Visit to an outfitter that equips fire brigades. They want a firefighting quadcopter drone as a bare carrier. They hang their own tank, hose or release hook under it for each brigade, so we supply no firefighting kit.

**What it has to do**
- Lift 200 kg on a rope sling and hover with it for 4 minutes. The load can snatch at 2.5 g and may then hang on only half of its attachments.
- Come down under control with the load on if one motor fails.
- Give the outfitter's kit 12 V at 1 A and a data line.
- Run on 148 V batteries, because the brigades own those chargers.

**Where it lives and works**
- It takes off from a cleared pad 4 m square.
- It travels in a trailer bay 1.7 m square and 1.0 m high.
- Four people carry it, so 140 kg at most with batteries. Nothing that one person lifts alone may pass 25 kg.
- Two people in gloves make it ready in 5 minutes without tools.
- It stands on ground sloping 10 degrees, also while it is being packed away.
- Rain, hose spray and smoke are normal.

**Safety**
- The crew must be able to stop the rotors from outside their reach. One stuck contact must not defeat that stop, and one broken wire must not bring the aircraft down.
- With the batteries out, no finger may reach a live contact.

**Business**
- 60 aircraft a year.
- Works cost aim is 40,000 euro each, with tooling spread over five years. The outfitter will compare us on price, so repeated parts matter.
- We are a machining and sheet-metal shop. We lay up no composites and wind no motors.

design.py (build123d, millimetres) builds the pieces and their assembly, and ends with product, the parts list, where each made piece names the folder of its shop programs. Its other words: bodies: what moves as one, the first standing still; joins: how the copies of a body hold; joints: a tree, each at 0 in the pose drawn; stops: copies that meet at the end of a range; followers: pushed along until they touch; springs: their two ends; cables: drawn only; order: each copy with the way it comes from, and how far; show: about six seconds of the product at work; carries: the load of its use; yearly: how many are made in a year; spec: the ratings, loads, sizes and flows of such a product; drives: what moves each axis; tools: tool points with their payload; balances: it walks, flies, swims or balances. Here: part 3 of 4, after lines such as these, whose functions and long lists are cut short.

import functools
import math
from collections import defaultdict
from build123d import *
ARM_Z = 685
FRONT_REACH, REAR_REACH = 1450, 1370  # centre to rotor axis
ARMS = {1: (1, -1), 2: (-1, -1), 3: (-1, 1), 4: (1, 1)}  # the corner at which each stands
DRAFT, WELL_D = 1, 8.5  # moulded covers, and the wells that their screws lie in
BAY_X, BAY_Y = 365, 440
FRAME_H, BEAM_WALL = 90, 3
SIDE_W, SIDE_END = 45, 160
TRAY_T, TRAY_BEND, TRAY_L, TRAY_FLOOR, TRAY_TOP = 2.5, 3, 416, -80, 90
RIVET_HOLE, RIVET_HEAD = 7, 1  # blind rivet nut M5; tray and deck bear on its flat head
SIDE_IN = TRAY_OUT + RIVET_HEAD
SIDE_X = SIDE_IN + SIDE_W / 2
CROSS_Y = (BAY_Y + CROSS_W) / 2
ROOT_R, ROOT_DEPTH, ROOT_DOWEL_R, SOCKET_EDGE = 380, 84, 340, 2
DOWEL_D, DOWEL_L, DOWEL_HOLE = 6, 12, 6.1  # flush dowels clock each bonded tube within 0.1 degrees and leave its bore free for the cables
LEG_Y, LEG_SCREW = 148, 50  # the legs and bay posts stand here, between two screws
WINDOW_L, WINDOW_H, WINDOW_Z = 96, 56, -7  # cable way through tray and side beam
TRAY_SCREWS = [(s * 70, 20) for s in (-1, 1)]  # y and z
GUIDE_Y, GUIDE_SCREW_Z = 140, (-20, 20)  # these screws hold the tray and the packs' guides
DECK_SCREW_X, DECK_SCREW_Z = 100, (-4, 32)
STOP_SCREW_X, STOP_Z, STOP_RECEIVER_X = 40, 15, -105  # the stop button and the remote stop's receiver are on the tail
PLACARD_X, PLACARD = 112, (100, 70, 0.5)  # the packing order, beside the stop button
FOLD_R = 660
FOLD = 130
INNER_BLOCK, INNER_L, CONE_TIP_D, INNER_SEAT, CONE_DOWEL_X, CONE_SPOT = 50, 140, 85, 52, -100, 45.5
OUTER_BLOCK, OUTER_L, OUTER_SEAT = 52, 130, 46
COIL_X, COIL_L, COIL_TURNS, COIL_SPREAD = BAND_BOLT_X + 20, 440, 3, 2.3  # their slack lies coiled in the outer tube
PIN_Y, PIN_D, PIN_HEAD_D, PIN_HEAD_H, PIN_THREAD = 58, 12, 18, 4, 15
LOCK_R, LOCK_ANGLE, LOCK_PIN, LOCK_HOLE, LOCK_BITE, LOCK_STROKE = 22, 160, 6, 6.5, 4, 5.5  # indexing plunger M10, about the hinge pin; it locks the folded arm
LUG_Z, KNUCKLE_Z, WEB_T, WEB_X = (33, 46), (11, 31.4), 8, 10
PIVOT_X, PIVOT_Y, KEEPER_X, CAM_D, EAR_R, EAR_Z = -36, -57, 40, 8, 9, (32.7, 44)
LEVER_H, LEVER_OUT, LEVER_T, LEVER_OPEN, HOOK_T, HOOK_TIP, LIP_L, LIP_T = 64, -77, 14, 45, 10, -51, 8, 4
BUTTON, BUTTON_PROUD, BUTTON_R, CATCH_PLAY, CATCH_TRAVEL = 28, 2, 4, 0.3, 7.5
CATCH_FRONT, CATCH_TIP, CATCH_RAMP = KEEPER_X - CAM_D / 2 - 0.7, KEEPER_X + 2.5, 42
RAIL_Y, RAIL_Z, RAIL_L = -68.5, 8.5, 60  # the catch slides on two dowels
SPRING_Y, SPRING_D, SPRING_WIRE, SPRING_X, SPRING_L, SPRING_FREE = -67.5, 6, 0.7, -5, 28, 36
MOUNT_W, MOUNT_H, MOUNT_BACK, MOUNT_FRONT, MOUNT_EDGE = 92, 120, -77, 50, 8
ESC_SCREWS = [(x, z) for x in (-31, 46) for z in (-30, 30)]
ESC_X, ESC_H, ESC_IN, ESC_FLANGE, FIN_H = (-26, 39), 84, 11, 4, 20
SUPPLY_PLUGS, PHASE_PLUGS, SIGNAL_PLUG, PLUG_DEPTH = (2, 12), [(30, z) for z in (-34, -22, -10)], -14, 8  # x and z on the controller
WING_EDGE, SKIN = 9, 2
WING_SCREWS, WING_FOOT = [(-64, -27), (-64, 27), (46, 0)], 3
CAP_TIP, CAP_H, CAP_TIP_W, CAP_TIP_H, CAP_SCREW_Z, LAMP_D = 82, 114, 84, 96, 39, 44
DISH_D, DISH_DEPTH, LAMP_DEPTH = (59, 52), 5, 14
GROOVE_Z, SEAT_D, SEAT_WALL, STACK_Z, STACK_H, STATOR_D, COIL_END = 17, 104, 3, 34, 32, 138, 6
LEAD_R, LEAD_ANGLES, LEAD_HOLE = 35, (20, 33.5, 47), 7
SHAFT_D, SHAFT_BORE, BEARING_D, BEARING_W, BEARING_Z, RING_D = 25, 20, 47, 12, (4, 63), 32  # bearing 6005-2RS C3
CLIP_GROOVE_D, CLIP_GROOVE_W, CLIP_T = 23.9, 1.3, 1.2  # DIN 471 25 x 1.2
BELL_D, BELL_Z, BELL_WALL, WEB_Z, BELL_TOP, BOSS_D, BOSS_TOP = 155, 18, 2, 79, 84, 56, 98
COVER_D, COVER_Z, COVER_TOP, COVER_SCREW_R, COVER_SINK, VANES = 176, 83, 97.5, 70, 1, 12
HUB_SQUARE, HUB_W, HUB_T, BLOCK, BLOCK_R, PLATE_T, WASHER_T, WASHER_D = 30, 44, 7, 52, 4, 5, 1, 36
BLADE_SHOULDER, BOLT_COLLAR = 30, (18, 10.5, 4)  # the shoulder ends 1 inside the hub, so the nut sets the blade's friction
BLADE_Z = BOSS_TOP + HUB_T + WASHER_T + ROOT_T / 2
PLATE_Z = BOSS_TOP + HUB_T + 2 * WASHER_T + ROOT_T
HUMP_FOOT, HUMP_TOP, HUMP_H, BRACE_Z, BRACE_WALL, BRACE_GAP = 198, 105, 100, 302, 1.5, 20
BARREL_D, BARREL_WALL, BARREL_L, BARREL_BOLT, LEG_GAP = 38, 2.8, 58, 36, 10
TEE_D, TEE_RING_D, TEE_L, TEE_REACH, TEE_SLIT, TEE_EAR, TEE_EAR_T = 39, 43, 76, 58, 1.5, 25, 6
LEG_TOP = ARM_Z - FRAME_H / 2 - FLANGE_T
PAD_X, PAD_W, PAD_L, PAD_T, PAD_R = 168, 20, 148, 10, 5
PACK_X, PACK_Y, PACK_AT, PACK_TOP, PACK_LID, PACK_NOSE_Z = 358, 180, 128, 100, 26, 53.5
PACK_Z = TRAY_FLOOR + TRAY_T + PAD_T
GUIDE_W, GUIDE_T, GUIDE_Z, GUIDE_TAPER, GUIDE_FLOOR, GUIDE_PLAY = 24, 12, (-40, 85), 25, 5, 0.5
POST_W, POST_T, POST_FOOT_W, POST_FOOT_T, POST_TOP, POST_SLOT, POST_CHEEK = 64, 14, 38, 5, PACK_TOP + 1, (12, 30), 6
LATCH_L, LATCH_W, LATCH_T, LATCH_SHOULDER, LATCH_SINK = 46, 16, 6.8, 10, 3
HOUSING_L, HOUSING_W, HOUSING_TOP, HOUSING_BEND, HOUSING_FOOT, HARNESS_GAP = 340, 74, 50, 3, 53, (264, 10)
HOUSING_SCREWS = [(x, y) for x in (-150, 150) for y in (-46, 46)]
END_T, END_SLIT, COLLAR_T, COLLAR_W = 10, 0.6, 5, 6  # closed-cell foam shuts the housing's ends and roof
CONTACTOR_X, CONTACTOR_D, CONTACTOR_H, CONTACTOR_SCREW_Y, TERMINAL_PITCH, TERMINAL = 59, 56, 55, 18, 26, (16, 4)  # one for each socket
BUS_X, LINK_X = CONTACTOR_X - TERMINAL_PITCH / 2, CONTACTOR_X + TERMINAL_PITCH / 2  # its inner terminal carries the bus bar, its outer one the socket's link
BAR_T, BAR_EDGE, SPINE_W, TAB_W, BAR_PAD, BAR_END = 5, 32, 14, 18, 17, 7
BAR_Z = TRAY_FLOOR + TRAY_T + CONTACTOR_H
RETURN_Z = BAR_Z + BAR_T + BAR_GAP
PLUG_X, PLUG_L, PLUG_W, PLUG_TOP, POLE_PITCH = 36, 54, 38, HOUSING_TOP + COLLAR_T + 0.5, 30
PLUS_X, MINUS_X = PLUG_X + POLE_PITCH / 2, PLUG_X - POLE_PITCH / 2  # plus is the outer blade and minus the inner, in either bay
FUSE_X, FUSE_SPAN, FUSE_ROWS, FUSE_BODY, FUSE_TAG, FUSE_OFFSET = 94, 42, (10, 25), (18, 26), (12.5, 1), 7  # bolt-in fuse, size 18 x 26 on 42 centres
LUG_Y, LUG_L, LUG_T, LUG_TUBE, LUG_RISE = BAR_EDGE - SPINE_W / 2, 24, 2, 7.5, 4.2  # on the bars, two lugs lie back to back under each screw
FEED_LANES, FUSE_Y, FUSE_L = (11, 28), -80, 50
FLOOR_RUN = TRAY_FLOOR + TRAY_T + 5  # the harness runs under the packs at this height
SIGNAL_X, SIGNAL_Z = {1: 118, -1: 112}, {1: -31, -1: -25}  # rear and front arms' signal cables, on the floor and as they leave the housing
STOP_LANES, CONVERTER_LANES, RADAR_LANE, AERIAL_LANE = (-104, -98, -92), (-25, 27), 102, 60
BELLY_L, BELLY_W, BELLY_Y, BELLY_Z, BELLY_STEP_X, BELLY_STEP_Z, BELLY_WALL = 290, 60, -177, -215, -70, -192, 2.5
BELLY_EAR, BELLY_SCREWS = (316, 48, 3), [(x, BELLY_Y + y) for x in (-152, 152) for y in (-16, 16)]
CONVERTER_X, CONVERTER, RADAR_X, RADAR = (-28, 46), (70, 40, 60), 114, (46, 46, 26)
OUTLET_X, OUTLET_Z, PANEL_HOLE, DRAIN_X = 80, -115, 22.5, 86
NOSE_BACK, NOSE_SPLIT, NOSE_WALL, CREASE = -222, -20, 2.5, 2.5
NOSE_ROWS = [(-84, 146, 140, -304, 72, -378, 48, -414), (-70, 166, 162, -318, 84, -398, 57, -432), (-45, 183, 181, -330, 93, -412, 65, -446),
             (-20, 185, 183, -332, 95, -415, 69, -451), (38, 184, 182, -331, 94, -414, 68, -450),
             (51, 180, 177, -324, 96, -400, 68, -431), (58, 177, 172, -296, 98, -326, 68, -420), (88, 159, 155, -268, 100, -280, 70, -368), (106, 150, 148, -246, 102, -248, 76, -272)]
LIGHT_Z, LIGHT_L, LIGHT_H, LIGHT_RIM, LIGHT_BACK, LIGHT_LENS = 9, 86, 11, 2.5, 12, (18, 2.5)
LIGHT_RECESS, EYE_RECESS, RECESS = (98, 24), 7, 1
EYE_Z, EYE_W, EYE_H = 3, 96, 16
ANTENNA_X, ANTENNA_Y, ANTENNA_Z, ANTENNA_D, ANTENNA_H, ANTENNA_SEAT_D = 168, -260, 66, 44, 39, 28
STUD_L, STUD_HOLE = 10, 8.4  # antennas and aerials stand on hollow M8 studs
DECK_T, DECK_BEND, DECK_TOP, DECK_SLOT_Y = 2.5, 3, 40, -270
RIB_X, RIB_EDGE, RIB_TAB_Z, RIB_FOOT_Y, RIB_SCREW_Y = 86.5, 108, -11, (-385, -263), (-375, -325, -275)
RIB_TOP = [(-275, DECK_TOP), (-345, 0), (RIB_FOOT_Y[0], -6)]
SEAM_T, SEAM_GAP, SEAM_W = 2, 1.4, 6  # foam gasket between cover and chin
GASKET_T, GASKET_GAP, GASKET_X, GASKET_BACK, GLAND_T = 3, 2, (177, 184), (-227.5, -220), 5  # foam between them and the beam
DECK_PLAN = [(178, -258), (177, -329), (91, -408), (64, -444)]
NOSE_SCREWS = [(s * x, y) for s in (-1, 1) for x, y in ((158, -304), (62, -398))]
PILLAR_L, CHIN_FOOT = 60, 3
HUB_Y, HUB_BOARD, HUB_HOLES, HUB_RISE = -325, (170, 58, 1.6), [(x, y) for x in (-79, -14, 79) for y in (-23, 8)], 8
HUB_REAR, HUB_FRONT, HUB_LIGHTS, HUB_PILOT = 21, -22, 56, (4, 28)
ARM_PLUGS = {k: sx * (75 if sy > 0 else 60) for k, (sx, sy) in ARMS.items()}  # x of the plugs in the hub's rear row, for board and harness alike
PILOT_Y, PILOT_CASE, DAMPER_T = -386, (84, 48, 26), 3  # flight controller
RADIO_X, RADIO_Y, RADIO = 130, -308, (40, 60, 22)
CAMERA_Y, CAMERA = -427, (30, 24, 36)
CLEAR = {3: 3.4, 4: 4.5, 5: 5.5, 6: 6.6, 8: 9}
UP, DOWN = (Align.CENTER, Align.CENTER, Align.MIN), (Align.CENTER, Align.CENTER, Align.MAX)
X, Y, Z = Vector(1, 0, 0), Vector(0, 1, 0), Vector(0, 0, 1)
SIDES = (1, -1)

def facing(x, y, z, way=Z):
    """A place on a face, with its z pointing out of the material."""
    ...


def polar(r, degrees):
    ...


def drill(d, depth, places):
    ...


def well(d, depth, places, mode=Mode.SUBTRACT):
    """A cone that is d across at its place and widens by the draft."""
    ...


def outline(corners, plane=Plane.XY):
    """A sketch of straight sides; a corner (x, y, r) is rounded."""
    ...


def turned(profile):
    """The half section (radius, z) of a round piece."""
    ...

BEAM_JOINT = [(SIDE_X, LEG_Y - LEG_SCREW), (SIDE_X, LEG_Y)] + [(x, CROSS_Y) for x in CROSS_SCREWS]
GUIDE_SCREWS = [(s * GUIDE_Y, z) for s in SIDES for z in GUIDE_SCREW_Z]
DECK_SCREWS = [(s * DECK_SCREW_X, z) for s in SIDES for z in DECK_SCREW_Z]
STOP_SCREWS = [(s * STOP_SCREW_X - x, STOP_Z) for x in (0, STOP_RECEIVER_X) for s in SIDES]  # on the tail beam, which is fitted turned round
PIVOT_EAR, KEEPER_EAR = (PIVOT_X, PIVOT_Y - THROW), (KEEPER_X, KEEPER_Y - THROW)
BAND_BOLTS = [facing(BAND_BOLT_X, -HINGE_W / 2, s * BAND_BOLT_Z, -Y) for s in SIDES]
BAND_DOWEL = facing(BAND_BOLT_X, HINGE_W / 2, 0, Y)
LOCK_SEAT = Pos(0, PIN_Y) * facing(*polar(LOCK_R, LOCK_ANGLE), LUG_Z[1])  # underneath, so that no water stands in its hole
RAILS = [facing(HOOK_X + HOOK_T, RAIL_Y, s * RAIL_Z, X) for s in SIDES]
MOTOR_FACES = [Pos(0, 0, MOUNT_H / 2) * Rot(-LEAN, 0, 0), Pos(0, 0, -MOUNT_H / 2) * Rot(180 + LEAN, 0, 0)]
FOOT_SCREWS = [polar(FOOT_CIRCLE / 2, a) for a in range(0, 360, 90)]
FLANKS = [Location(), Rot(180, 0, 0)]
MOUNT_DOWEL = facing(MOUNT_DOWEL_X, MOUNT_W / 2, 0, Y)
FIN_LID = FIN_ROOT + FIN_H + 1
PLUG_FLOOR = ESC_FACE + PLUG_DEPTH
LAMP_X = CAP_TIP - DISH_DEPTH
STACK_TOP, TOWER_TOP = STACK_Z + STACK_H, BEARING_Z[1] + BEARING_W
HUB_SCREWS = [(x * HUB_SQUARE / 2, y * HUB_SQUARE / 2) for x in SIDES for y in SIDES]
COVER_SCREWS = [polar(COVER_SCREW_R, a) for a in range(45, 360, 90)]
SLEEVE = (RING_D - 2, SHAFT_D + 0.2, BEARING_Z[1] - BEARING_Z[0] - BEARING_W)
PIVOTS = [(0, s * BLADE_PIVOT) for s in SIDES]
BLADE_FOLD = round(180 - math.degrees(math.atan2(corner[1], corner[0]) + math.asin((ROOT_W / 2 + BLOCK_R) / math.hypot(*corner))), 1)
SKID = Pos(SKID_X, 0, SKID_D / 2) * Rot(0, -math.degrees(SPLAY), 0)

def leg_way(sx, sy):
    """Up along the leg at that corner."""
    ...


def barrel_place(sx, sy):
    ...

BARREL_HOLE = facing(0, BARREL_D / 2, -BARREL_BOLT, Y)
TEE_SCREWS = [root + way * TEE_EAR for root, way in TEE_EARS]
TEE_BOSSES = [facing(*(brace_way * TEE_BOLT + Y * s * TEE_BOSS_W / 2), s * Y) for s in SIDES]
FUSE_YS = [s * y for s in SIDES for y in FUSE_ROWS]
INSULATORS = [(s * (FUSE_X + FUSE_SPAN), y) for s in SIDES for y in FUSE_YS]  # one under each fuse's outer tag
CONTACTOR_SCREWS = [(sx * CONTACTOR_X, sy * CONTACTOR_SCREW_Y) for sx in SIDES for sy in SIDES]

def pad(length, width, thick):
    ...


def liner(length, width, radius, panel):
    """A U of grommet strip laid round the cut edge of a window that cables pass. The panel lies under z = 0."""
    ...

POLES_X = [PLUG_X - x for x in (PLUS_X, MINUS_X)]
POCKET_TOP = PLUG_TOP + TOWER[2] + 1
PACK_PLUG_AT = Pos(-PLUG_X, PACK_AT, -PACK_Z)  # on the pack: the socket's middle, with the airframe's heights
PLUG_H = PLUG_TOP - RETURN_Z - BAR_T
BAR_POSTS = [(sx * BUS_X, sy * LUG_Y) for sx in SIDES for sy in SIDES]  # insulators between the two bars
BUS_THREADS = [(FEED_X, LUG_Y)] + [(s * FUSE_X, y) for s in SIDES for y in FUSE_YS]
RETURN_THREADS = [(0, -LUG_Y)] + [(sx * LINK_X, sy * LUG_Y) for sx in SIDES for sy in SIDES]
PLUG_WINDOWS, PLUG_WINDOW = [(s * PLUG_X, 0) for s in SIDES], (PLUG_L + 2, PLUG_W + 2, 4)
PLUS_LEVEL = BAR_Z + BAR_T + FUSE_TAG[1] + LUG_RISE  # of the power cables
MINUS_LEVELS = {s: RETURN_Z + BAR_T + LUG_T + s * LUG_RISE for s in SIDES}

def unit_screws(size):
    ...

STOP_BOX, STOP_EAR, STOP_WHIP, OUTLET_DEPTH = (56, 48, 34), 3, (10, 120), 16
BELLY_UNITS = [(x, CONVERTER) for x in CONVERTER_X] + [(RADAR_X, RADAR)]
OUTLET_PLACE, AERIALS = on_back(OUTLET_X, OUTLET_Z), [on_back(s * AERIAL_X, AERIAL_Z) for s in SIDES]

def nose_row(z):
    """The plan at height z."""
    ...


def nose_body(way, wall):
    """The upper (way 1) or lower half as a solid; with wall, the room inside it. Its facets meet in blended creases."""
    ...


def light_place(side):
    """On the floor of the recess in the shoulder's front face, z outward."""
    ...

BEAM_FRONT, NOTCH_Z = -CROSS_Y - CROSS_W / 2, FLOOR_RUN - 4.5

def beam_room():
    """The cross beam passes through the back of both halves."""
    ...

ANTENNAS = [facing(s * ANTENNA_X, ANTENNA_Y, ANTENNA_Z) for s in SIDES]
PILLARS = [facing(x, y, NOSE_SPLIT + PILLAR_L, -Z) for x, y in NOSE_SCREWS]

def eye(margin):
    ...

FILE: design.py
def cover_body(inset):
    """The upper half with the antennas' seats, walled where they cut into the slope; with inset, the room inside it."""
    with BuildPart() as body:
        add(nose_body(1, inset))
        seats = [p * Pos(0, 0, -inset) for p in ANTENNAS]
        well(ANTENNA_SEAT_D - 2 * inset, ANTENNA_Z - FRAME_H / 2 + 8 - inset, seats, Mode.ADD)
        well(ANTENNA_D + 1 + 2 * inset, ANTENNA_H + 10, [p * FLANKS[1] for p in seats])
    return body.part


def nose_windows():
    """What the camera's window, the two lights' openings and the recesses round them take away, all straight ahead."""
    with BuildPart() as windows:
        extrude(outline(eye(0), Plane.XZ.offset(-CAMERA_Y)), amount=80)
        extrude(outline(eye(EYE_RECESS), Plane.XZ.offset(-nose_row(EYE_Z)[-1] - RECESS)), amount=40)
        for place in map(light_place, SIDES):
            with BuildSketch(place):
                RectangleRounded(*LIGHT_RECESS, 6)
            extrude(amount=140, dir=-Y)
            along = place.x_axis.direction * (LIGHT_L - 2 * LIGHT_RIM)
            with BuildSketch(Plane.XZ.offset(-place.position.Y - abs(along.Y) / 2 - 2 * NOSE_WALL)):
                with Locations((place.position.X, LIGHT_Z)):
                    RectangleRounded(abs(along.X), LIGHT_H - 2 * LIGHT_RIM + 0.6, 2)
            extrude(amount=170)
    return windows.part


def make_nose_cover():
    with BuildPart() as bosses:
        well(9.5, FRAME_H, PILLARS, Mode.ADD)
        drill(5, 8.5, PILLARS)
        with Locations(*PILLARS):
            Cone(1.2, 2.4, FRAME_H, align=DOWN, mode=Mode.SUBTRACT)
    with BuildPart() as room:
        add(cover_body(NOSE_WALL))
        add(bosses.part, mode=Mode.SUBTRACT)
    with BuildPart() as cover:
        add(cover_body(0))
        add([room.part, beam_room(), nose_windows()], mode=Mode.SUBTRACT)
        drill(STUD_HOLE, 2 * NOSE_WALL, ANTENNAS)
    return cover.part


CHIN_WELLS = [facing(x, y, NOSE_SPLIT - DECK_T) for x, y in NOSE_SCREWS]
CHIN_RIM, CHIN_DRAINS = NOSE_SPLIT - SEAM_GAP, [(0, -240), (0, -400)]


def make_nose_chin():
    with BuildPart() as room:
        add(nose_body(-1, NOSE_WALL))
        well(WELL_D + 2 * SKIN, FRAME_H, CHIN_WELLS)
    with BuildPart() as chin:
        add(nose_body(-1, 0))
        add([room.part, beam_room()], mode=Mode.SUBTRACT)
        split(bisect_by=Plane.XY.offset(CHIN_RIM), keep=Keep.BOTTOM)
        drill(CLEAR[4], FRAME_H, CHIN_WELLS)
        well(WELL_D, FRAME_H, [p * Pos(0, 0, -CHIN_FOOT) for p in CHIN_WELLS])
        drill(4, 2 * NOSE_WALL, [facing(x, y, NOSE_ROWS[0][0], -Z) for x, y in CHIN_DRAINS])
    return chin.part


def make_seam_gasket():
    _, sx, sy, ix, iy, rx, ry = nose_row(NOSE_SPLIT)
    half = [(GASKET_X[1], BEAM_FRONT - GASKET_T), (sx, sy, 14), (ix, iy, 8), (rx, ry, 10)]
    with BuildPart() as gasket:
        with BuildSketch():
            add(outline(half + [(-c[0], *c[1:]) for c in half[::-1]]))
            inside = [(half[0][0] - SEAM_W, half[0][1]), (sx - SEAM_W, sy + 0.4 * SEAM_W, 8), (ix - 0.8 * SEAM_W, iy + 0.6 * SEAM_W, 14), (rx - 0.5 * SEAM_W, ry + SEAM_W, 4)]
            add(outline(inside + [(-c[0], *c[1:]) for c in inside[::-1]]), mode=Mode.SUBTRACT)
        extrude(amount=SEAM_T)
    return gasket.part


def make_beam_gasket():
    """One on top of the cross beam and one under it."""
    front = BEAM_FRONT - GASKET_T
    half = [(GASKET_X[1], GASKET_BACK[1], 4), (GASKET_X[1], front), (GASKET_X[0], front), (GASKET_X[0], GASKET_BACK[0], 2)]
    with BuildPart() as gasket:
        extrude(outline(half + [(-c[0], *c[1:]) for c in half[::-1]]), amount=GASKET_T)
    return gasket.part


def make_corner_gasket():
    with BuildPart() as gasket:
        Box(GASKET_X[1] - GASKET_X[0], FRAME_H, GASKET_T, align=UP)
    return gasket.part


# x and width of the cables that enter the nose
LANES = [(s * sum(SIGNAL_X.values()) / 2, 12) for s in SIDES] + [(STOP_LANES[1], 15)] + [(x, 4) for x in (*CONVERTER_LANES, 0, OUTLET_X, RADAR_LANE, AERIAL_LANE, -AERIAL_LANE)]


def make_harness_gland():
    """Fills the chin's notch; each cable is pressed up into a slot."""
    with BuildPart() as gland:
        with BuildSketch():
            half = [(HARNESS_GAP[0] / 2 + 2, -FRAME_H / 2 - GASKET_T), (HARNESS_GAP[0] / 2 + 0.5, NOTCH_Z - 1.5, 3)]
            add(outline(half + [(-c[0], *c[1:]) for c in half[::-1]]))
            for x, width in LANES:
                with Locations((x, FLOOR_RUN + 2)):
                    RectangleRounded(width, 20, 1.9, align=(Align.CENTER, Align.MAX), mode=Mode.SUBTRACT)
        extrude(amount=GLAND_T)
    return gland.part


PANE_T = 1.5
pane_ends = [Vector(0, nose_row(z + NOSE_WALL)[-1] + NOSE_WALL, z) for z in (EYE_Z, EYE_Z + 1)]
PANE_PLACE = Location(Plane(pane_ends[0], x_dir=X, z_dir=(pane_ends[1] - pane_ends[0]).cross(X)))  # on the inside of the front wall


def make_camera_pane():
    return pad(EYE_W + 8, EYE_H + 8, PANE_T)


def make_head_light():
    with BuildPart() as light:
        with BuildSketch():
            RectangleRounded(LIGHT_L, LIGHT_H, 3)
        extrude(amount=1)
        with BuildSketch():
            RectangleRounded(LIGHT_L - 2 * LIGHT_RIM - 8, LIGHT_H - 2 * LIGHT_RIM, 2.5)
        extrude(amount=-LIGHT_BACK)
        with Locations((LIGHT_LENS[0] / 3 - LIGHT_L / 2, 0)):  # a round lens at its inner end
            Cone(LIGHT_LENS[0] / 2, LIGHT_LENS[0] / 2 - 1.5, LIGHT_LENS[1], align=UP)
    return light.part


def make_antenna():
    r = ANTENNA_D / 2
    with BuildPart() as antenna:
        revolve(turned([(0, ANTENNA_H), (r - 1.5, ANTENNA_H, 5), (r, 0), (4, 0), (4, -STUD_L), (0, -STUD_L)]), Axis.Z)
    return antenna.part


def make_pillar():
    with BuildPart() as pillar:
        with BuildSketch():
            RegularPolygon(3.5, 6, major_radius=False)
        extrude(amount=PILLAR_L)
        Cylinder(2, 6, align=DOWN)
        drill(4, 10, [facing(0, 0, PILLAR_L)])
    return pillar.part


DECK_BACK, DECK_FLANGE = BEAM_FRONT - RIVET_HEAD, 130
RIB_SCREWS = [(s * DECK_SCREW_X, y) for s in SIDES for y in RIB_SCREW_Y]
DECK_UNITS = [(s * RADIO_X, RADIO_Y, RADIO) for s in SIDES] + [(0, CAMERA_Y, CAMERA)]
DECK_HOLES = [(CLEAR[4], NOSE_SCREWS + RIB_SCREWS), (CLEAR[3], [(x, HUB_Y + y) for x, y in HUB_HOLES] + [(x + u, y) for x, y, size in DECK_UNITS for u, _ in unit_screws(size)])]
DECK_SLOT = (164, 12, 5)


def make_deck():
    under, outer = NOSE_SPLIT - DECK_T, DECK_BEND + DECK_T
    with BuildPart() as deck:
        half = [(DECK_FLANGE, DECK_BACK - outer), (DECK_FLANGE, DECK_PLAN[0][1])] + [(x, y, 6) for x, y in DECK_PLAN]
        extrude(outline(half + [(-c[0], *c[1:]) for c in half[::-1]], Plane.XY.offset(under)), amount=DECK_T)
        side = [(DECK_BACK - outer - 1, under), (DECK_BACK, under, outer), (DECK_BACK, DECK_TOP), (DECK_BACK - DECK_T, DECK_TOP), (DECK_BACK - DECK_T, NOSE_SPLIT, DECK_BEND), (DECK_BACK - outer - 1, NOSE_SPLIT)]
        extrude(outline(side, Plane.YZ), amount=DECK_FLANGE, both=True)
        with BuildSketch(Plane.XY.offset(under)):
            with Locations((0, DECK_SLOT_Y)):
                RectangleRounded(*DECK_SLOT)
        extrude(amount=DECK_T, mode=Mode.SUBTRACT)
        for d, spots in DECK_HOLES:
            drill(d, DECK_T, [facing(x, y, NOSE_SPLIT) for x, y in spots])
        drill(CLEAR[5], DECK_T, [facing(x, DECK_BACK, z, Y) for x, z in DECK_SCREWS])
    return deck.part


RIB_BACK, RIB_BEND = DECK_BACK - DECK_T, DECK_BEND + DECK_T
RIB_WEB = [(RIB_BACK - RIB_BEND, NOSE_SPLIT + RIB_BEND), (RIB_BACK - RIB_BEND, DECK_TOP), *RIB_TOP, (RIB_FOOT_Y[0], NOSE_SPLIT + RIB_BEND)]


def make_right_rib():
    """Braces the deck to two screws, one above the other, in the cross beam."""
    def flange(face, way):
        root = face + way * RIB_BEND
        return [(RIB_X, root + way), (RIB_X, face, RIB_BEND), (RIB_EDGE, face), (RIB_EDGE, face + way * DECK_T), (RIB_X + DECK_T, face + way * DECK_T, DECK_BEND), (RIB_X + DECK_T, root + way)]

    with BuildPart() as rib:
        extrude(outline(RIB_WEB, Plane.YZ.offset(RIB_X)), amount=DECK_T)
        extrude(outline(flange(RIB_BACK, -1), Plane.XY.offset(RIB_TAB_Z)), amount=DECK_TOP - RIB_TAB_Z)
        extrude(outline(flange(NOSE_SPLIT, 1), Plane.XZ.offset(-RIB_FOOT_Y[1])), amount=RIB_FOOT_Y[1] - RIB_FOOT_Y[0])
        drill(CLEAR[5], DECK_T, [facing(DECK_SCREW_X, RIB_BACK, z, Y) for z in DECK_SCREW_Z])
        drill(CLEAR[4], DECK_T, [facing(DECK_SCREW_X, y, NOSE_SPLIT, -Z) for y in RIB_SCREW_Y])
    return rib.part


def make_left_rib():
    with BuildPart() as rib:
        mirror(make_right_rib(), Plane.YZ)
    return rib.part


def make_deck_liner():
    return liner(*DECK_SLOT, DECK_T)


def make_damper_pad():
    return pad(*PILOT_CASE[:2], DAMPER_T)


def make_hub_board():
    with BuildPart() as board:
        with BuildSketch():
            Rectangle(*HUB_BOARD[:2])
            with Locations(*HUB_HOLES):
                Circle(1.6, mode=Mode.SUBTRACT)
        extrude(amount=HUB_BOARD[2])
    return board.part


# ================================================================ Standard parts
def screw(d, length, head, high, key, dome=False):
    top = [(0.3 * head, high), (0.45 * head, 0.55 * high), (head / 2, 0.15 * high)] if dome else [(head / 2 - 0.08 * d, high), (head / 2, high - 0.08 * d)]
    with BuildPart() as part:
        revolve(turned([(0, high), *top, (head / 2, 0), (d / 2, 0), (d / 2, 0.5 - length), (d / 2 - 0.5, -length), (0, -length)]), Axis.Z)
        with BuildSketch(Plane.XY.offset(high)):
            RegularPolygon(key / 2, 6, major_radius=False)
        extrude(amount=-0.55 * high, mode=Mode.SUBTRACT)
    return part.part


def cap_screw(d, length):  # ISO 4762
    return screw(d, length, *{3: (5.5, 3, 2.5), 4: (7, 4, 3), 6: (10, 6, 5), 8: (13, 8, 6)}[d])


def button_screw(d, length):  # ISO 7380
    return screw(d, length, *{3: (5.7, 1.65, 2), 4: (7.6, 2.2, 2.5), 5: (9.5, 2.75, 3), 6: (10.5, 3.3, 4), 8: (14, 4.4, 5)}[d], dome=True)


def nut(d, flats, high, collar=0):
    with BuildPart() as part:
        with BuildSketch():
            RegularPolygon(flats / 2, 6, major_radius=False)
        extrude(amount=high)
        if collar:
            Cylinder(0.47 * flats, collar, align=UP)
        Cylinder(d / 2, 3 * high + collar, mode=Mode.SUBTRACT)
    return part.part


def lock_nut(d):  # ISO 7040
    return nut(d, *{4: (7, 3.2, 5), 6: (10, 5.2, 7), 8: (13, 6.8, 9.2), 10: (16, 8.4, 11.4)}[d])


def shoulder_screw(d, length, thread, tail, neck, head, high, key):  # ISO 7379; the shoulder ends at z = 0
    top = length + high
    with BuildPart() as part:
        revolve(turned([(0, top), (0.46 * head, top), (head / 2, top - 0.04 * head), (head / 2, length), (d / 2, length), (d / 2, 0), (neck[0] / 2, 0), (neck[0] / 2, -neck[1]),
                        (thread / 2, -neck[1]), (thread / 2, 0.5 - tail), (thread / 2 - 0.5, -tail), (0, -tail)]), Axis.Z)
        with BuildSketch(Plane.XY.offset(top)):
            RegularPolygon(key / 2, 6, major_radius=False)
        extrude(amount=-0.55 * high, mode=Mode.SUBTRACT)
    return part.part


def make_blade_bolt():
    return shoulder_screw(10, BLADE_SHOULDER, 8, 13, (6.25, 2.8), 16, 7, 5)


def make_latch_screw():
    return shoulder_screw(8, LATCH_SHOULDER, 6, 11, (4.58, 2.6), 13, 5.5, 4)


def dowel(length):  # ISO 2338
    with BuildPart() as pin:
        Cylinder(DOWEL_D / 2, length, align=UP)
        chamfer(pin.edges().filter_by(GeomType.CIRCLE), 0.6)
    return pin.part

def make_rivet_nut():
    with BuildPart() as part:
        revolve(turned([(2.8, RIVET_HEAD), (5, RIVET_HEAD), (5, 0), (3.45, 0), (3.45, -11.6), (3.05, -12), (2.5, -12), (2.5, -6.5), (2.8, -6.5)]), Axis.Z)
    return part.part


def insert():
    with BuildPart() as bush:
        Cylinder(2.5, 8, align=DOWN)
        Cylinder(2, 8, align=DOWN, mode=Mode.SUBTRACT)
    return bush.part


# ================================================================ Where each copy goes, in the order of assembly
PLACES, BODIES = defaultdict(list), {"frame": []}
ORDER, JOINS, JOINTS, STOPS, FOLLOWERS, DRIVES, SPRINGS, CABLES = [], [], [], [], [], [], [], []
BODY = Pos(0, 0, ARM_Z)
HALF_TURNS = [Location(), Rot(0, 0, 180)]


def point(place, x=0, y=0, z=0):
    return (place * Pos(x, y, z)).position


def toward(place, way=Z):
    return point(place, *way) - point(place)


def listed(vector, digits=3):
    return [round(v, digits) for v in vector]


def add_copy(piece, place, body="frame"):
    PLACES[piece].append(place)
    name = f"{piece}-{len(PLACES[piece])}"
    BODIES.setdefault(body, []).append(name)
    return name


def step(steps, names, way, travel):
    steps.append({"put": names, "from": listed(way, 6), "travel": travel} if steps else {"put": names})


def fit(steps, piece, places, way, travel, body="frame"):
    """Adds copies that come from one way in one step; gives their names."""
    names = [add_copy(piece, p, body) for p in places]
    step(steps, names, way, travel)
    return names


def fasten(steps, piece, places, travel=30, body="frame"):
    """Screws, nuts and pins come along their own axis."""
    return fit(steps, piece, places, toward(places[0]), travel, body)


def fit_group(steps, name, group, way, travel):
    steps.append({"group": name, "steps": group})
    step(steps, ["@" + name], way, travel)


def join(how, first, others):
    JOINS.extend([first, other, how] for other in others)


def hinge(name, on, moves, place, way, span=None, **more):
    JOINTS.append({"name": name, "type": "hinge", "on": on, "moves": moves, "at": listed(point(place)), "axis": listed(way, 6), **({"range": span} if span else {}), **more})


def cable(d, finish, points, bodies=None, coil=()):
    """A cable along straight runs, with bends of 3.1 diameters' radius at the corners. coil: places and headings that follow its first point off the frame."""
    bodies = bodies or ["frame"] * len(points)
    ways = [(b - a).normalized() for a, b in zip(points, points[1:])]
    stations = [(bodies[0], points[0], ways[0])]
    for body, corner, a, b in zip(bodies[1:], points[1:], ways, ways[1:]):
        reach = 3.1 * d * math.tan(math.radians(a.get_angle(b)) / 2)
        stations += [(body, corner - a * reach, a), (body, corner + b * reach, b)] if reach > 0.5 else [(body, corner, b)]
    stations.append((bodies[-1], points[-1], ways[-1]))
    after = sum(body == "frame" for body, _, _ in stations) + 1
    stations[after:after] = [(bodies[-1], p, way) for p, way in coil]
    CABLES.append({"d": d, "finish": finish, "through": [[body, listed(p, 2), listed(way)] for body, p, way in stations]})


def on_body(*spots):
    return [point(BODY, *p) for p in spots]


# ---- Frame: two sides of a beam and two sockets each, closed by the cross beams
CORNERS = {(1, 1): Location(), (1, -1): Rot(180, 0, 0), (-1, -1): Rot(0, 0, 180), (-1, 1): Rot(0, 180, 0)}
sockets, side_beams = {}, {}
for sx, turn in zip(SIDES, HALF_TURNS):
    steps = ORDER if sx > 0 else []
    side_beams[sx], = fit(steps, "Side beam", [BODY * turn * Pos(SIDE_X, 0, 0)], Z, 0)
    for sy in SIDES:
        lined = []
        sockets[sx, sy], = fit(lined, "Corner socket", [BODY * CORNERS[sx, sy]], Z, 0)
        join("glue", sockets[sx, sy], fit(lined, "Bore liner", [BODY * CORNERS[sx, sy]], -sy * Y, 160))
        fit_group(steps, f"corner {len(sockets)}", lined, sy * Y, 90)
        join("glue", side_beams[sx], [sockets[sx, sy]])
    if sx > 0:
        cross_beams = [fit(ORDER, piece, [BODY * end * Pos(0, -CROSS_Y, 0)], -X, 60)[0] for piece, end in zip(("Cross beam", "Tail beam"), HALF_TURNS)]
    else:
        fit_group(ORDER, "second side", steps, -X, 60)
for name, sy in zip(cross_beams, (-1, 1)):
    join("glue", name, [sockets[sx, sy] for sx in SIDES])
for s in SIDES:
    fasten(ORDER, "Beam screw", [BODY * facing(sx * x, sy * y, s * FRAME_H / 2, s * Z) for sx, sy in CORNERS for x, y in BEAM_JOINT[1:]])
rivets = {side_beams[s]: [facing(s * SIDE_IN, y, z, -s * X) for y, z in TRAY_SCREWS + GUIDE_SCREWS] for s in SIDES}
for beam, turn, spots in zip(cross_beams, HALF_TURNS, (DECK_SCREWS, STOP_SCREWS)):
    rivets[beam] = [turn * facing(x, BEAM_FRONT, z, -Y) for x, z in spots]
for beam, places in rivets.items():  # setting folds a collar behind the wall
    join("crimp", beam, fasten(ORDER, "Rivet nut", [BODY * p for p in places], 20))


# ---- Landing gear
def tee_place(sx, sy):
    up = leg_way(sx, sy)
    return Location(Plane(Vector(sx * SIDE_X, sy * LEG_Y, LEG_TOP) - up * (LEG_TOP - BRACE_Z) / up.Z, x_dir=-sx * X + up * sx * up.X, z_dir=up))


flanges, gear, tees = [], [], {}
for sx, turn in zip(SIDES, HALF_TURNS):
    side = gear if sx > 0 else []
    skid, = fit(side, "Skid", [turn * SKID], Z, 0)
    for sy in SIDES:
        leg, barrel, tee = [], barrel_place(sx, sy), tee_place(sx, sy)
        tees[sx, sy], = fit(side, "Brace tee", [tee], leg_way(sx, sy), 420)
        join("clamp", tees[sx, sy], [skid])
        flanges += fit(leg, "Leg flange", [BODY * Pos(sx * SIDE_X, sy * LEG_Y, -FRAME_H / 2)], Z, 0)
        join("weld", flanges[-1], fit(leg, "Leg barrel", [barrel], -Z, 20))  # TIG, before the coat
        fit_group(side, f"leg socket {len(flanges)}", leg, leg_way(sx, sy), 70)
        fasten(side, "Leg bolt", [barrel * BARREL_HOLE], 60)
        fasten(side, "Lock nut M6", [barrel * facing(0, -BARREL_D / 2, -BARREL_BOLT, -Y)], 20)
    if sx > 0:
        middles = [Plane((0, point(tee).Y, BRACE_Z), x_dir=toward(tee, Y).cross(X), z_dir=X) for tee in (tee_place(1, sy) for sy in SIDES)]
        braces = fit(gear, "Brace", [Location(p) for p in middles], -X, 50)
    else:
        fit_group(gear, "second skid", side, -X, 50)
for (sx, sy), name in tees.items():
    join("clamp", name, [braces[sy < 0]])
    for piece, boss in zip(("Leg bolt", "Lock nut M6"), TEE_BOSSES):
        fasten(gear, piece, [tee_place(sx, sy) * boss], 60)
    fasten(gear, "Tee screw", [tee_place(sx, sy) * facing(*(p + Y * TEE_EAR_T), Y) for p in TEE_SCREWS])
    fasten(gear, "Lock nut M4", [tee_place(sx, sy) * facing(*(p - Y * TEE_EAR_T), -Y) for p in TEE_SCREWS], 20)
fit_group(ORDER, "landing gear", gear, -Z, 20)
fasten(ORDER, "Flange screw", [facing(sx * SIDE_X, sy * (LEG_Y + LEG_SCREW), LEG_TOP, -Z) for sx, sy in CORNERS], 22)
eyes = fasten(ORDER, "Payload eye", [facing(sx * SIDE_X, sy * (LEG_Y - LEG_SCREW), LEG_TOP, -Z) for sx, sy in CORNERS], 22)


def screw_on(piece, seats, steps=ORDER):
    """Two lugs, back to back, under a screw on each seat."""
    for flank in FLANKS[::-1]:
        fit(steps, piece, [p * Pos(0, 0, LUG_T) * flank for p in seats], Z, 120)
    fasten(steps, "Lug screw", [p * Pos(0, 0, 2 * LUG_T) for p in seats])


# ---- Contactors, bars, fuses, tray and posts
bay, plus, minus, floor = [], [], [], TRAY_FLOOR + TRAY_T
tray, = fit(bay, "Battery tray", [BODY], Z, 0)
fit(bay, "Contactor", [BODY * Pos(s * CONTACTOR_X, 0, floor) for s in SIDES], Z, 20)
fasten(bay, "Contactor screw", [BODY * facing(x, y, TRAY_FLOOR, -Z) for x, y in CONTACTOR_SCREWS])
fit(bay, "Insulator", [BODY * Pos(x, y, floor) for x, y in INSULATORS], Z, 20)
fasten(bay, "Insulator screw", [BODY * facing(x, y, TRAY_FLOOR, -Z) for x, y in INSULATORS])
bus_top, return_top = BODY * Pos(0, 0, BAR_Z + BAR_T), BODY * Pos(0, 0, RETURN_Z + BAR_T)
fit(plus, "Bus bar", [BODY * Pos(0, 0, BAR_Z)], Z, 0)
fit(plus, "Bar insulator", [bus_top * Pos(x, y) for x, y in BAR_POSTS], Z, 20)
fasten(plus, "Insulator screw", [BODY * facing(x, y, BAR_Z, -Z) for x, y in BAR_POSTS])
fit_group(bay, "bus bar", plus, Z, 150)
fasten(bay, "Beam screw", [bus_top * Pos(s * BUS_X, 0) for s in SIDES])
screw_on("Feed lug", [bus_top * Pos(*BUS_THREADS[0]) * Rot(0, 0, -90)], bay)
fuses = [(bus_top * turn * Pos(FUSE_X, y, FUSE_TAG[1]), abs(y) == FUSE_ROWS[1]) for turn in HALF_TURNS for y in FUSE_YS]  # on top of its inner tag, and whether it is turned over
for over in (True, False):
    fit(bay, "Feeder fuse", [p * Pos(0, 0, -FUSE_TAG[1] / 2) * FLANKS[over] for p, outer in fuses if outer == over], Z, 120)
fasten(bay, "Lug screw", [p for p, _ in fuses])
fit(bay, "Link post", [BODY * Pos(s * LINK_X, 0, BAR_Z) for s in SIDES], Z, 120)
fit(minus, "Return bar", [BODY * Pos(0, 0, RETURN_Z)], Z, 0)
for turn in HALF_TURNS:  # each socket is turned with its pack, so both inner poles stand on the return bar
    plug = return_top * turn * Pos(-PLUG_X, 0)
    step(minus, [add_copy("Pack socket", plug)] + [add_copy("Socket contact", plug * Pos(x, 0, PLUG_H)) for x in POLES_X], Z, 20)
fit(minus, "Socket link", [BODY * Pos(s * (PLUS_X + LINK_X) / 2, 0, RETURN_Z) for s in SIDES], -Z, 20)
fasten(minus, "Socket screw", [BODY * facing(s * x, 0, RETURN_Z, -Z) for x in (PLUS_X, MINUS_X) for s in SIDES])
fit_group(bay, "sockets", minus, Z, 120)
fasten(bay, "Bar screw", [return_top * Pos(x, y) for x, y in BAR_POSTS])
fasten(bay, "Link screw", [return_top * Pos(s * LINK_X, 0) for s in SIDES], 50)
join("glue", tray, fasten(bay, "Floor liner", [BODY * Pos(0, BELLY_Y, floor)], 180))
join("glue", tray, fit(bay, "Battery pad", [BODY * Pos(sx * PAD_X, sy * PACK_AT, floor) for sx, sy in CORNERS], Z, 180))
join("glue", tray, fit(bay, "Fuse holder", [BODY * Pos(x, FUSE_Y, floor) for x in FEED_LANES], Z, 180))
fit_group(ORDER, "bay", bay, Z, 150)
for s, turn in zip(SIDES, HALF_TURNS):
    wall = BODY * turn * Pos(BAY_X / 2, 0, 0)
    fasten(ORDER, "Tray screw", [wall * facing(0, y, z, -X) for y, z in TRAY_SCREWS], 20)
    fit(ORDER, "Pack guide", [wall * Pos(0, k * GUIDE_Y, 0) for k in SIDES], -s * X, 20)
    fasten(ORDER, "Long tray screw", [wall * facing(-GUIDE_FLOOR, y, z, -X) for y, z in GUIDE_SCREWS])
    join("glue", tray, fasten(ORDER, "Beam liner", [BODY * Location(Plane((s * BAY_X / 2, 0, WINDOW_Z), x_dir=Y, z_dir=-s * X))], 12))
posts = [BODY * turn * Pos(SIDE_X, s * LEG_Y, FRAME_H / 2) for turn in HALF_TURNS for s in SIDES]
post_names = fit(ORDER, "Bay post", posts, Z, 60)
fasten(ORDER, "Flange screw", [p * Pos(0, s * LEG_SCREW, POST_FOOT_T) for p in posts for s in SIDES])

# ---- Underside box, stop button and remote stop
belly, inside = [], BELLY_Z + BELLY_WALL
fit(belly, "Belly box", [BODY], Z, 0)
fit(belly, "Converter", [BODY * Pos(x, BELLY_Y, inside) for x in CONVERTER_X], Z, 130)
fit(belly, "Radar", [BODY * Pos(RADAR_X, BELLY_Y, inside)], Z, 130)
fasten(belly, "Unit screw", [BODY * facing(x + u, BELLY_Y, BELLY_Z, -Z) for x, size in BELLY_UNITS for u, _ in unit_screws(size)])
fasten(belly, "Payload socket", [BODY * OUTLET_PLACE], OUTLET_DEPTH + 5)
fasten(belly, "Panel nut", [BODY * OUTLET_PLACE * facing(0, 0, -BELLY_WALL, -Z)], OUTLET_DEPTH)
fasten(belly, "Link aerial", [BODY * p for p in AERIALS], STUD_L + 5)
fasten(belly, "Antenna nut", [BODY * p * facing(0, 0, -BELLY_WALL, -Z) for p in AERIALS], 12)
fit_group(ORDER, "belly box", belly, -Z, 30)
fasten(ORDER, "Cover screw", [BODY * Pos(x, y, floor) for x, y in BELLY_SCREWS])
fasten(ORDER, "Lock nut M4", [BODY * facing(x, y, TRAY_FLOOR - BELLY_EAR[2], -Z) for x, y in BELLY_SCREWS], 15)
for piece, x in (("Stop button", 0), ("Stop receiver", STOP_RECEIVER_X)):
    stop = BODY * Location(Plane((x, -DECK_BACK, STOP_Z), x_dir=X, z_dir=Y))
    fasten(ORDER, piece, [stop])
    fasten(ORDER, "Tray screw", [stop * Pos(s * STOP_SCREW_X, 0, STOP_EAR) for s in SIDES])
join("glue", cross_beams[1], fasten(ORDER, "Packing placard", [BODY * Location(Plane((PLACARD_X, -BEAM_FRONT, 0), x_dir=-X, z_dir=Y))]))

# ---- Avionics
avionics = []
deck, = fit(avionics, "Deck", [BODY], Z, 0)
join("glue", deck, fasten(avionics, "Deck liner", [BODY * Pos(0, DECK_SLOT_Y, NOSE_SPLIT)], 60))
for piece in ("Right rib", "Left rib"):
    fit(avionics, piece, [BODY], Z, 70)
fasten(avionics, "Cover screw", [BODY * Pos(x, y, NOSE_SPLIT + DECK_T) for x, y in RIB_SCREWS], 20)
fasten(avionics, "Lock nut M4", [BODY * facing(x, y, NOSE_SPLIT - DECK_T, -Z) for x, y in RIB_SCREWS], 15)
hub_top = NOSE_SPLIT + HUB_RISE + HUB_BOARD[2]
fit(avionics, "Standoff", [BODY * Pos(x, HUB_Y + y, NOSE_SPLIT) for x, y in HUB_HOLES], Z, 20)
for piece, (x, y, _) in zip(("Radio", "Receiver", "Camera"), DECK_UNITS):
    fit(avionics, piece, [BODY * Pos(x, y, NOSE_SPLIT)], Z, 50)
fasten(avionics, "Unit screw", [BODY * facing(x, y, NOSE_SPLIT - DECK_T, -Z) for x, y in DECK_HOLES[1][1]])
fit(avionics, "Hub board", [BODY * Pos(0, HUB_Y, NOSE_SPLIT + HUB_RISE)], Z, 50)
fasten(avionics, "Board screw", [BODY * Pos(x, HUB_Y + y, hub_top) for x, y in HUB_HOLES])
damper, = fit(avionics, "Damper pad", [BODY * Pos(0, PILOT_Y, NOSE_SPLIT)], Z, 50)
join("glue", damper, [deck] + fit(avionics, "Flight controller", [BODY * Pos(0, PILOT_Y, NOSE_SPLIT + DAMPER_T)], Z, 50))  # by adhesive tape on both faces
fit_group(ORDER, "avionics", avionics, -Y, 40)
fasten(ORDER, "Long tray screw", [BODY * facing(x, RIB_BACK - DECK_T, z, -Y) for x, z in DECK_SCREWS], 22)


# ---- Arms
def peg(holder, places, body="frame"):
    """Presses a dowel flush into each place."""
    for place in places:
        join("press", holder, fasten(ORDER, "Tube dowel", [place * Pos(0, 0, -DOWEL_L)], 25, body))


def build_fold(k, arm, socket):
    """Inner tube, both hinge halves and the latch. Gives the outer half's name."""
    out, fold = toward(arm, X), arm * Pos(FOLD_R, 0, 0) * FLANKS[1]  # the hinge's z points down
    outer, lever, catch, lock = f"arm {k}", f"lever {k}", f"catch {k}", f"lock {k}"
    tube, = fit(ORDER, "Inner tube", [arm * Pos(ROOT_R - ROOT_DEPTH, 0, 0)], out, ROOT_DEPTH + 10)
    peg(socket, [arm * facing(ROOT_DOWEL_R, 0, s * FRAME_H / 2, s * Z) for s in SIDES])
    collar = fit(ORDER, "Root collar", [arm * facing(ROOT_R, 0, 0, X)], out, 240)
    inner, = fit(ORDER, "Hinge inner", [fold], out, 100)
    join("glue", tube, [socket, inner] + collar)
    peg(inner, [fold * facing(CONE_DOWEL_X, 0, s * CONE_SPOT, s * Z) for s in SIDES])
    join("glue", inner, fit(ORDER, "Cable guide", [fold * Rot(0, 180, 0)], out, 50))
    group = []
    half, = fit(group, "Hinge outer", [fold], Z, 0, outer)
    for s in SIDES:
        join("press", half, fasten(group, "Hinge bush", [fold * facing(0, PIN_Y, s * KNUCKLE_Z[1], s * Z)], 45, outer))
    join("glue", half, fit(group, "Cable guide", [fold], -out, 50, outer))
    fit_group(ORDER, f"outer half {k}", group, out, 40)
    fasten(ORDER, "Hinge pin", [fold * facing(0, PIN_Y, -LUG_Z[1], -Z)], 115)
    fasten(ORDER, "Lock nut M10", [fold * Pos(0, PIN_Y, LUG_Z[1])], 20)
    step(ORDER, [add_copy("Lock body", fold * LOCK_SEAT), add_copy("Lock pin", fold * LOCK_SEAT, lock)], -Z, 25)
    group, button = [], []
    handle, = fit(group, "Latch lever", [fold], Z, 0, lever)
    slider, = fit(button, "Latch catch", [fold], Z, 0, catch)
    spring, = fit(button, "Catch spring", [fold * facing(SPRING_X, SPRING_Y, 0, X)], -out, 20, lever)
    fit_group(group, f"button {k}", button, toward(fold, Y), 35)
    join("press", handle, fasten(group, "Catch pin", [fold * rail * Pos(0, 0, -RAIL_L) for rail in RAILS], RAIL_L + 10, lever))
    for s in SIDES:  # their friction keeps the lever where it is put, clear of the closing arm
        fasten(group, "Wave washer", [fold * facing(PIVOT_X, PIVOT_Y, s * LEVER_H / 2, s * Z)], 10, lever)
    fit_group(ORDER, f"latch {k}", group, toward(fold, -Y), 30)
    for ear, body in ((PIVOT_EAR, "frame"), (KEEPER_EAR, outer)):
        keeper, = fasten(ORDER, "Latch pin", [fold * Pos(*ear, EAR_Z[1])], 110, body)
        fasten(ORDER, "Lock nut M6", [fold * facing(*ear, -EAR_Z[1], -Z)], 20, body)
    released = {f"catch {k}": CATCH_TRAVEL}
    blades = {f"blade {k} {level} {n}": 90 for level in ("upper", "lower") for n in (1, 2)}
    hinge(f"lever {k}", "frame", lever, fold * Pos(PIVOT_X, PIVOT_Y), Z, [0, LEVER_OPEN], after=released, holds_by=[slider, keeper])
    JOINTS.append({"name": f"catch {k}", "type": "slide", "on": lever, "moves": catch, "at": listed(point(fold, CATCH_FRONT - BUTTON / 2, RAIL_Y)), "axis": listed(-out, 6), "range": [0, CATCH_TRAVEL]})
    JOINTS.append({"name": lock, "type": "slide", "on": "frame", "moves": lock, "at": listed(point(fold * LOCK_SEAT)), "axis": [0, 0, -1], "range": [0, LOCK_STROKE]})
    # The lever holds the arm straight, and the plunger holds it folded: 16 N m, a slope of 10 degrees, puts 730 N on its pin.
    hinge(f"fold {k}", "frame", outer, fold * Pos(0, PIN_Y), -Z, [0, FOLD], after={**released, lever: LEVER_OPEN, lock: LOCK_STROKE, **blades}, holds_by=[handle, keeper])
    STOPS.extend({"joint": f"{joint} {k}", "at": at, "between": pair} for joint, at, pair in (
        ("fold", 0, [half, inner]), ("fold", FOLD, [half, inner]), ("lever", 0, [handle, keeper]), ("lever", LEVER_OPEN, [handle, inner]),
        ("catch", 0, [slider, handle]), ("catch", CATCH_TRAVEL, [slider, handle])))
    SPRINGS.append({"copy": spring, "from": [lever, listed(point(fold, SPRING_X, SPRING_Y))], "to": [catch, listed(point(fold, SPRING_X + SPRING_L, SPRING_Y))]})
    return half, fold


def build_motor(k, level, face, hand):
    """One motor with its cooling cover. hand 1 turns anticlockwise seen from above."""
    arm, rotor, out = f"arm {k}", f"rotor {k} {level}", toward(face)
    motor, bell_group = [], []
    base, = fit(motor, "Motor base", [face], out, 0, arm)
    stator, = fit(motor, "Stator", [face], out, 60, arm)
    join("glue", base, [stator])
    inner_rings = []
    for z, way in zip(BEARING_Z, (-out, out)):
        if inner_rings:
            fit(motor, "Bearing sleeve", [face * Pos(0, 0, z - SLEEVE[2])], out, 70, rotor)
        rings = [add_copy("Bearing outer", face * Pos(0, 0, z), arm), add_copy("Bearing inner", face * Pos(0, 0, z), rotor)]
        step(motor, rings, way, 30)
        join("press", base, rings[:1])
        inner_rings += rings[1:]
    bell, = fit(bell_group, "Motor bell", [face], out, 0, rotor)
    magnets, = fit(bell_group, "Magnet ring", [face], -out, 60, rotor)
    join("glue", bell, [magnets])
    shaft, = fit(bell_group, "Motor shaft", [face], out, 110, rotor)
    join("press", shaft, [bell] + inner_rings)
    fit(bell_group, "Rotor spacer", [face * Pos(0, 0, TOWER_TOP)], -out, 90, rotor)
    fit_group(motor, f"bell {k} {level}", bell_group, out, 90)
    join("snap", shaft, fit(motor, "Circlip", [face * Pos(0, 0, BEARING_Z[0] - CLIP_T)], -out, 15, rotor))
    fit_group(ORDER, f"motor {k} {level}", motor, out, 20)
    fasten(ORDER, "Motor screw", [face * Pos(x, y, GROOVE_Z) for x, y in FOOT_SCREWS], 115, arm)
    fit(ORDER, "Cooling cover", [face], out, 30, rotor)
    fasten(ORDER, "Fan screw", [face * Pos(x, y, COVER_TOP - COVER_SINK) for x, y in COVER_SCREWS], 25, rotor)
    hinge(rotor, arm, rotor, face * Pos(0, 0, STACK_Z), out * hand * math.copysign(1, out.Z))
    DRIVES.append({"joint": rotor, "by": [stator, magnets], "rated": 30, "peak": 47, "speed": 2800 * 6})  # 0.42 N m an ampere; the controller gives 112 A


def build_propeller(k, level, face, hand):
    propeller, rotor, out = [], f"rotor {k} {level}", toward(face)
    hub, = fit(propeller, "Blade hub", [face], out, 0, rotor)
    washers = fit(propeller, "Blade washer", [face * Pos(x, y, BOSS_TOP + HUB_T) for x, y in PIVOTS], out, 25, rotor)
    for n, s in enumerate(SIDES):
        name = f"blade {k} {level} {n + 1}"
        root = face * Pos(*PIVOTS[n], BLADE_Z) * Rot(0, 0, 90 * s)
        piece, = fit(propeller, "Blade ccw" if hand > 0 else "Blade cw", [root * FLANKS[level == "lower"]], out, 40, name)
        hinge(name, rotor, name, root, out * s, [-BLADE_FOLD, BLADE_FOLD], holds_by=[washers[n], piece])
        STOPS.extend({"joint": name, "at": end * BLADE_FOLD, "between": [piece, hub]} for end in SIDES)
    fit(propeller, "Blade washer", [face * Pos(x, y, PLATE_Z - WASHER_T) for x, y in PIVOTS], out, 15, rotor)
    fit(propeller, "Clamp plate", [face * Pos(0, 0, PLATE_Z)], out, 15, rotor)
    fasten(propeller, "Bolt collar", [face * Pos(x, y, PLATE_Z + PLATE_T) for x, y in PIVOTS], 15, rotor)
    fasten(propeller, "Blade bolt", [face * Pos(x, y, PLATE_Z + PLATE_T + BOLT_COLLAR[2] - BLADE_SHOULDER) for x, y in PIVOTS], 55, rotor)
    fasten(propeller, "Washer M8", [face * facing(x, y, BOSS_TOP, -Z) for x, y in PIVOTS], 20, rotor)
    fasten(propeller, "Lock nut M8", [face * facing(x, y, BOSS_TOP - 1.6, -Z) for x, y in PIVOTS], 20, rotor)
    fit_group(ORDER, f"propeller {k} {level}", propeller, out, 30)
    fasten(ORDER, "Hub screw", [face * Pos(x, y, PLATE_Z + PLATE_T) for x, y in HUB_SCREWS], 50, rotor)


def to_hub(lane, plug, ahead=0):
    """The last corners of a cable that leaves its lane, rises through the deck's slot and comes down on its plug. ahead: it turns so much later, beside a close neighbour."""
    return [(lane, DECK_SLOT_Y - ahead, FLOOR_RUN), (plug, DECK_SLOT_Y, -36), (plug, DECK_SLOT_Y, 24), (plug, HUB_Y + HUB_REAR, 24), (plug, HUB_Y + HUB_REAR, hub_top)]


def wire_arm(k, sx, sy, arm, pod, reach):
    """Four power cables and the signal cable, from the bay through beam, socket, tubes and fold to the controllers."""
    body, aside = f"arm {k}", -sx * sy  # aside: the arm's y for the beam's outer side

    def through_arm(a, z):
        """From the socket's bore to the outer tube, where the bundle opens into a coil. The fold draws 80 of its 180 of slack."""
        inner = on_body((sx * (SIDE_X + a), sy * (SIDE_END - 15), z), (sx * (SIDE_X + a), sy * (SIDE_X + a - a * math.sqrt(2)), z)) + [point(arm, FOLD_R + CONE_DOWEL_X, aside * a, z)]

        def coiled(t):
            spread = 1 + (COIL_SPREAD - 1) * math.sin(math.pi * t) ** 2
            twist = 360 * COIL_TURNS * (t - math.sin(2 * math.pi * t) / (2 * math.pi))
            return point(arm * Rot(twist, 0, 0), FOLD_R + COIL_X + COIL_L * t, spread * aside * a, spread * z)

        return inner, [coiled(0), coiled(1)], [(coiled(n / 16), (coiled(n / 16 + 0.001) - coiled(n / 16 - 0.001)).normalized()) for n in range(1, 16)]

    plug_x, plug_z = SUPPLY_PLUGS
    # pole, where its lug is screwed on, its height, and its place across the beam: at the window, and in the bundle
    feeders = [(1, FUSE_X + FUSE_SPAN, y, PLUS_LEVEL, 13 * s, 9 * s) for y, s in zip(FUSE_ROWS, SIDES)] + [(-1, LINK_X, LUG_Y, MINUS_LEVELS[s], 0, -9 * s * aside) for s in SIDES]
    for pole, x, y, level, lane, a in feeders:
        side = math.copysign(1, aside * a)
        inner, run, coil = through_arm(a, 4.5 * side * pole)  # like poles lie on a diagonal, as the two controllers' sockets do
        lane = sx * (SIDE_X + lane)
        start = on_body((sx * (x + LUG_L), sy * y, level), (lane, sy * y, level), (lane, sy * 62, level), (lane, sy * 105, side * pole * (3 - 2 * pole))) + inner
        end = run + [point(arm, reach + u, side * v, side * pole * plug_z) for u, v in ((MOUNT_BACK, 9), (plug_x, 9), (plug_x, PLUG_FLOOR))]
        cable(8, "red rubber" if pole > 0 else "black rubber", start + end, ["frame"] * len(start) + [body] * len(end), coil)
    x, level = sx * SIGNAL_X[sy], SIGNAL_Z[sy]
    inner, run, coil = through_arm(0, -12)
    start = on_body(*to_hub(x, ARM_PLUGS[k], 10 * (sy > 0))[::-1], (x, 0, FLOOR_RUN), (x, 0, level), (sx * SIDE_X, 0, level), (sx * SIDE_X, sy * 62, level)) + inner
    end = run + [point(pod, u, v) for u, v in ((MOUNT_BACK, 0), (SIGNAL_PLUG - 2, 0), (SIGNAL_PLUG - 2, PLUG_FLOOR))]
    cable(5, "grey rubber", start + end, ["frame"] * len(start) + [body] * len(end), coil)
    cable(3, "black fabric", [point(arm, FOLD_R + COIL_X + u) for u in (0, COIL_L)], [body] * 2)  # shock cord, tied across the coil: it draws the slack back as the arm straightens
    cable(4, "grey rubber", [point(pod, SIGNAL_PLUG + 2.5, s * PLUG_FLOOR) for s in SIDES], [body] * 2)
    cable(3, "grey rubber", [point(pod, SIGNAL_PLUG - 2, -PLUG_FLOOR), point(pod, SIGNAL_PLUG - 2, 0, 5), point(pod, LAMP_X - LAMP_DEPTH, 0, 5)], [body] * 3)
    for face, flank in zip(MOTOR_FACES, FLANKS[::-1]):
        for angle, (x, z) in zip(LEAD_ANGLES, PHASE_PLUGS):
            lead = [point(pod * face, *polar(r, angle), h) for r, h in ((SEAT_D / 2 + 5, STACK_TOP + 4), (LEAD_R, STACK_TOP + 4), (LEAD_R, -z - MOUNT_H / 2))]
            cable(6, "black rubber", lead + [point(pod * flank, x, PLUG_FLOOR, z)], [body] * 4)


mounts = []
for k, (sx, sy) in ARMS.items():
    arm, body = BODY * Rot(0, 0, math.degrees(math.atan2(sy, sx))), f"arm {k}"
    reach, out = FRONT_REACH if sy < 0 else REAR_REACH, toward(arm, X)
    pod = arm * Pos(reach, 0, 0) * FLANKS[sx * sy > 0]
    half, fold = build_fold(k, arm, sockets[sx, sy])
    tube, = fit(ORDER, "Front tube" if sy < 0 else "Rear tube", [arm * Pos(FOLD_R + OUTER_SEAT, 0, 0)], out, 100, body)
    peg(half, [fold * BAND_DOWEL], body)
    fasten(ORDER, "Band bolt", [fold * p for p in BAND_BOLTS], 30, body)
    mounts += fit(ORDER, "Motor mount", [pod], out, 60, body)
    join("glue", tube, [half, mounts[-1]])
    peg(mounts[-1], [pod * flank * MOUNT_DOWEL for flank in FLANKS], body)
    rotors = []
    for face in [pod * f for f in MOTOR_FACES]:  # each rotor turns so that its lean adds to its torque
        up = 1 if toward(face).Z > 0 else -1
        rotors.append((k, "upper" if up > 0 else "lower", face, up * sx * sy))
        build_motor(*rotors[-1])  # while the cage is open: each controller is plugged in as it goes on
    for flank in [pod * f for f in FLANKS]:
        controller, = fit(ORDER, "Speed controller", [flank], toward(flank, Y), 20, body)
        fasten(ORDER, "Shell screw", [flank * facing(x, MOUNT_W / 2 + ESC_FLANGE, z, Y) for x, z in ESC_SCREWS], 55, body)
        join("glue", controller, fasten(ORDER, "Fan baffle", [flank * Pos(0, FIN_LID, 0) * Rot(-90, 0, 0)], 20, body))
        fit(ORDER, "Pod wing", [flank], toward(flank, Y), 50, body)
        fasten(ORDER, "Shell screw", [flank * facing(x, MOUNT_W / 2 + WING_FOOT, z, Y) for x, z in WING_SCREWS], 70, body)
    cap, = fit(ORDER, "Pod cap", [pod], out, 20, body)
    fasten(ORDER, "Shell screw", [pod * facing(MOUNT_FRONT + WING_FOOT, 0, s * CAP_SCREW_Z, X) for s in SIDES], 45, body)
    join("glue", cap, fasten(ORDER, "Arm lamp", [pod * facing(LAMP_X, 0, 0, X)], 25, body))
    for rotor in rotors:
        build_propeller(*rotor)
    wire_arm(k, sx, sy, arm, pod, reach)

# ---- The cables go on the fuses, then on the return bar, all from above; then the power housing and the nose are shut
fit(ORDER, "Cable lug", [p * Pos(FUSE_SPAN, 0) for p, _ in fuses], Z, 120)
fasten(ORDER, "Lug screw", [p * Pos(FUSE_SPAN, 0, LUG_T) for p, _ in fuses])
screw_on("Cable lug", [return_top * Pos(x, y) * HALF_TURNS[x < 0] for x, y in RETURN_THREADS[1:]])
screw_on("Feed lug", [return_top * Pos(*RETURN_THREADS[0]) * Rot(0, 0, 90)])
join("glue", tray, fit(ORDER, "Housing end", [BODY * turn * Location(Plane.YZ.offset(HOUSING_L / 2 - END_T)) for turn in HALF_TURNS], Z, 180))
housing, = fit(ORDER, "Power housing", [BODY], Z, 180)
fasten(ORDER, "Cover screw", [BODY * Pos(x, y, floor + SKIN) for x, y in HOUSING_SCREWS])
fasten(ORDER, "Lock nut M4", [BODY * facing(x, y, TRAY_FLOOR, -Z) for x, y in HOUSING_SCREWS], 15)
join("glue", housing, fit(ORDER, "Socket collar", [BODY * Pos(x, y, HOUSING_TOP) for x, y in PLUG_WINDOWS], Z, 20))
for s in SIDES:
    gasket, = fit(ORDER, "Beam gasket", [BODY * Pos(0, 0, s * (FRAME_H + GASKET_T) / 2 - GASKET_T / 2)], s * Z, 15)
    join("glue", cross_beams[0], [gasket])
    join("glue", sockets[s, -1], fasten(ORDER, "Corner gasket", [BODY * Pos(s * sum(GASKET_X) / 2, BEAM_FRONT, 0) * Location(Plane.XZ)], 6))
join("glue", gasket, fit(ORDER, "Harness gland", [BODY * Pos(0, NOSE_BACK + 0.5, 0) * Location(Plane.XZ)], -Z, 40))
hood, chin = [], []
cover, = fit(hood, "Nose cover", [BODY], Z, 0)
join("press", cover, fasten(hood, "Insert", [BODY * p for p in PILLARS], 12))  # knurled inserts, melted in
fasten(hood, "Pillar", [BODY * p for p in PILLARS], 12)

join("glue", cover, fasten(hood, "Camera pane", [BODY * PANE_PLACE], 15))
for s in SIDES:
    join("glue", cover, fasten(hood, "Head light", [BODY * light_place(s)], 20))
fasten(hood, "Antenna", [BODY * p for p in ANTENNAS], 50)
fasten(hood, "Antenna nut", [BODY * p * facing(0, 0, -NOSE_WALL, -Z) for p in ANTENNAS], 12)
fit_group(ORDER, "hood", hood, Z, 130)
join("glue", fit(chin, "Nose chin", [BODY], Z, 0)[0], fit(chin, "Seam gasket", [BODY * Pos(0, 0, CHIN_RIM)], Z, 10))
fit_group(ORDER, "chin", chin, -Z, 70)
fasten(ORDER, "Shell screw", [BODY * p * facing(0, 0, -CHIN_FOOT, -Z) for p in CHIN_WELLS], 80)

# ---- Packs and their latches
for turn in HALF_TURNS:
    place = BODY * turn * Pos(0, -PACK_AT, PACK_Z)
    pack = add_copy("Battery pack", place)
    step(ORDER, [pack] + [add_copy("Pack blade", place * PACK_PLUG_AT * Pos(x, 0, POCKET_TOP)) for x in POLES_X], Z, 200)
    join("rests", pack, [f"Battery pad-{n + 1}" for n, (sx, sy) in enumerate(CORNERS) if sy * toward(turn, Y).Y < 0])
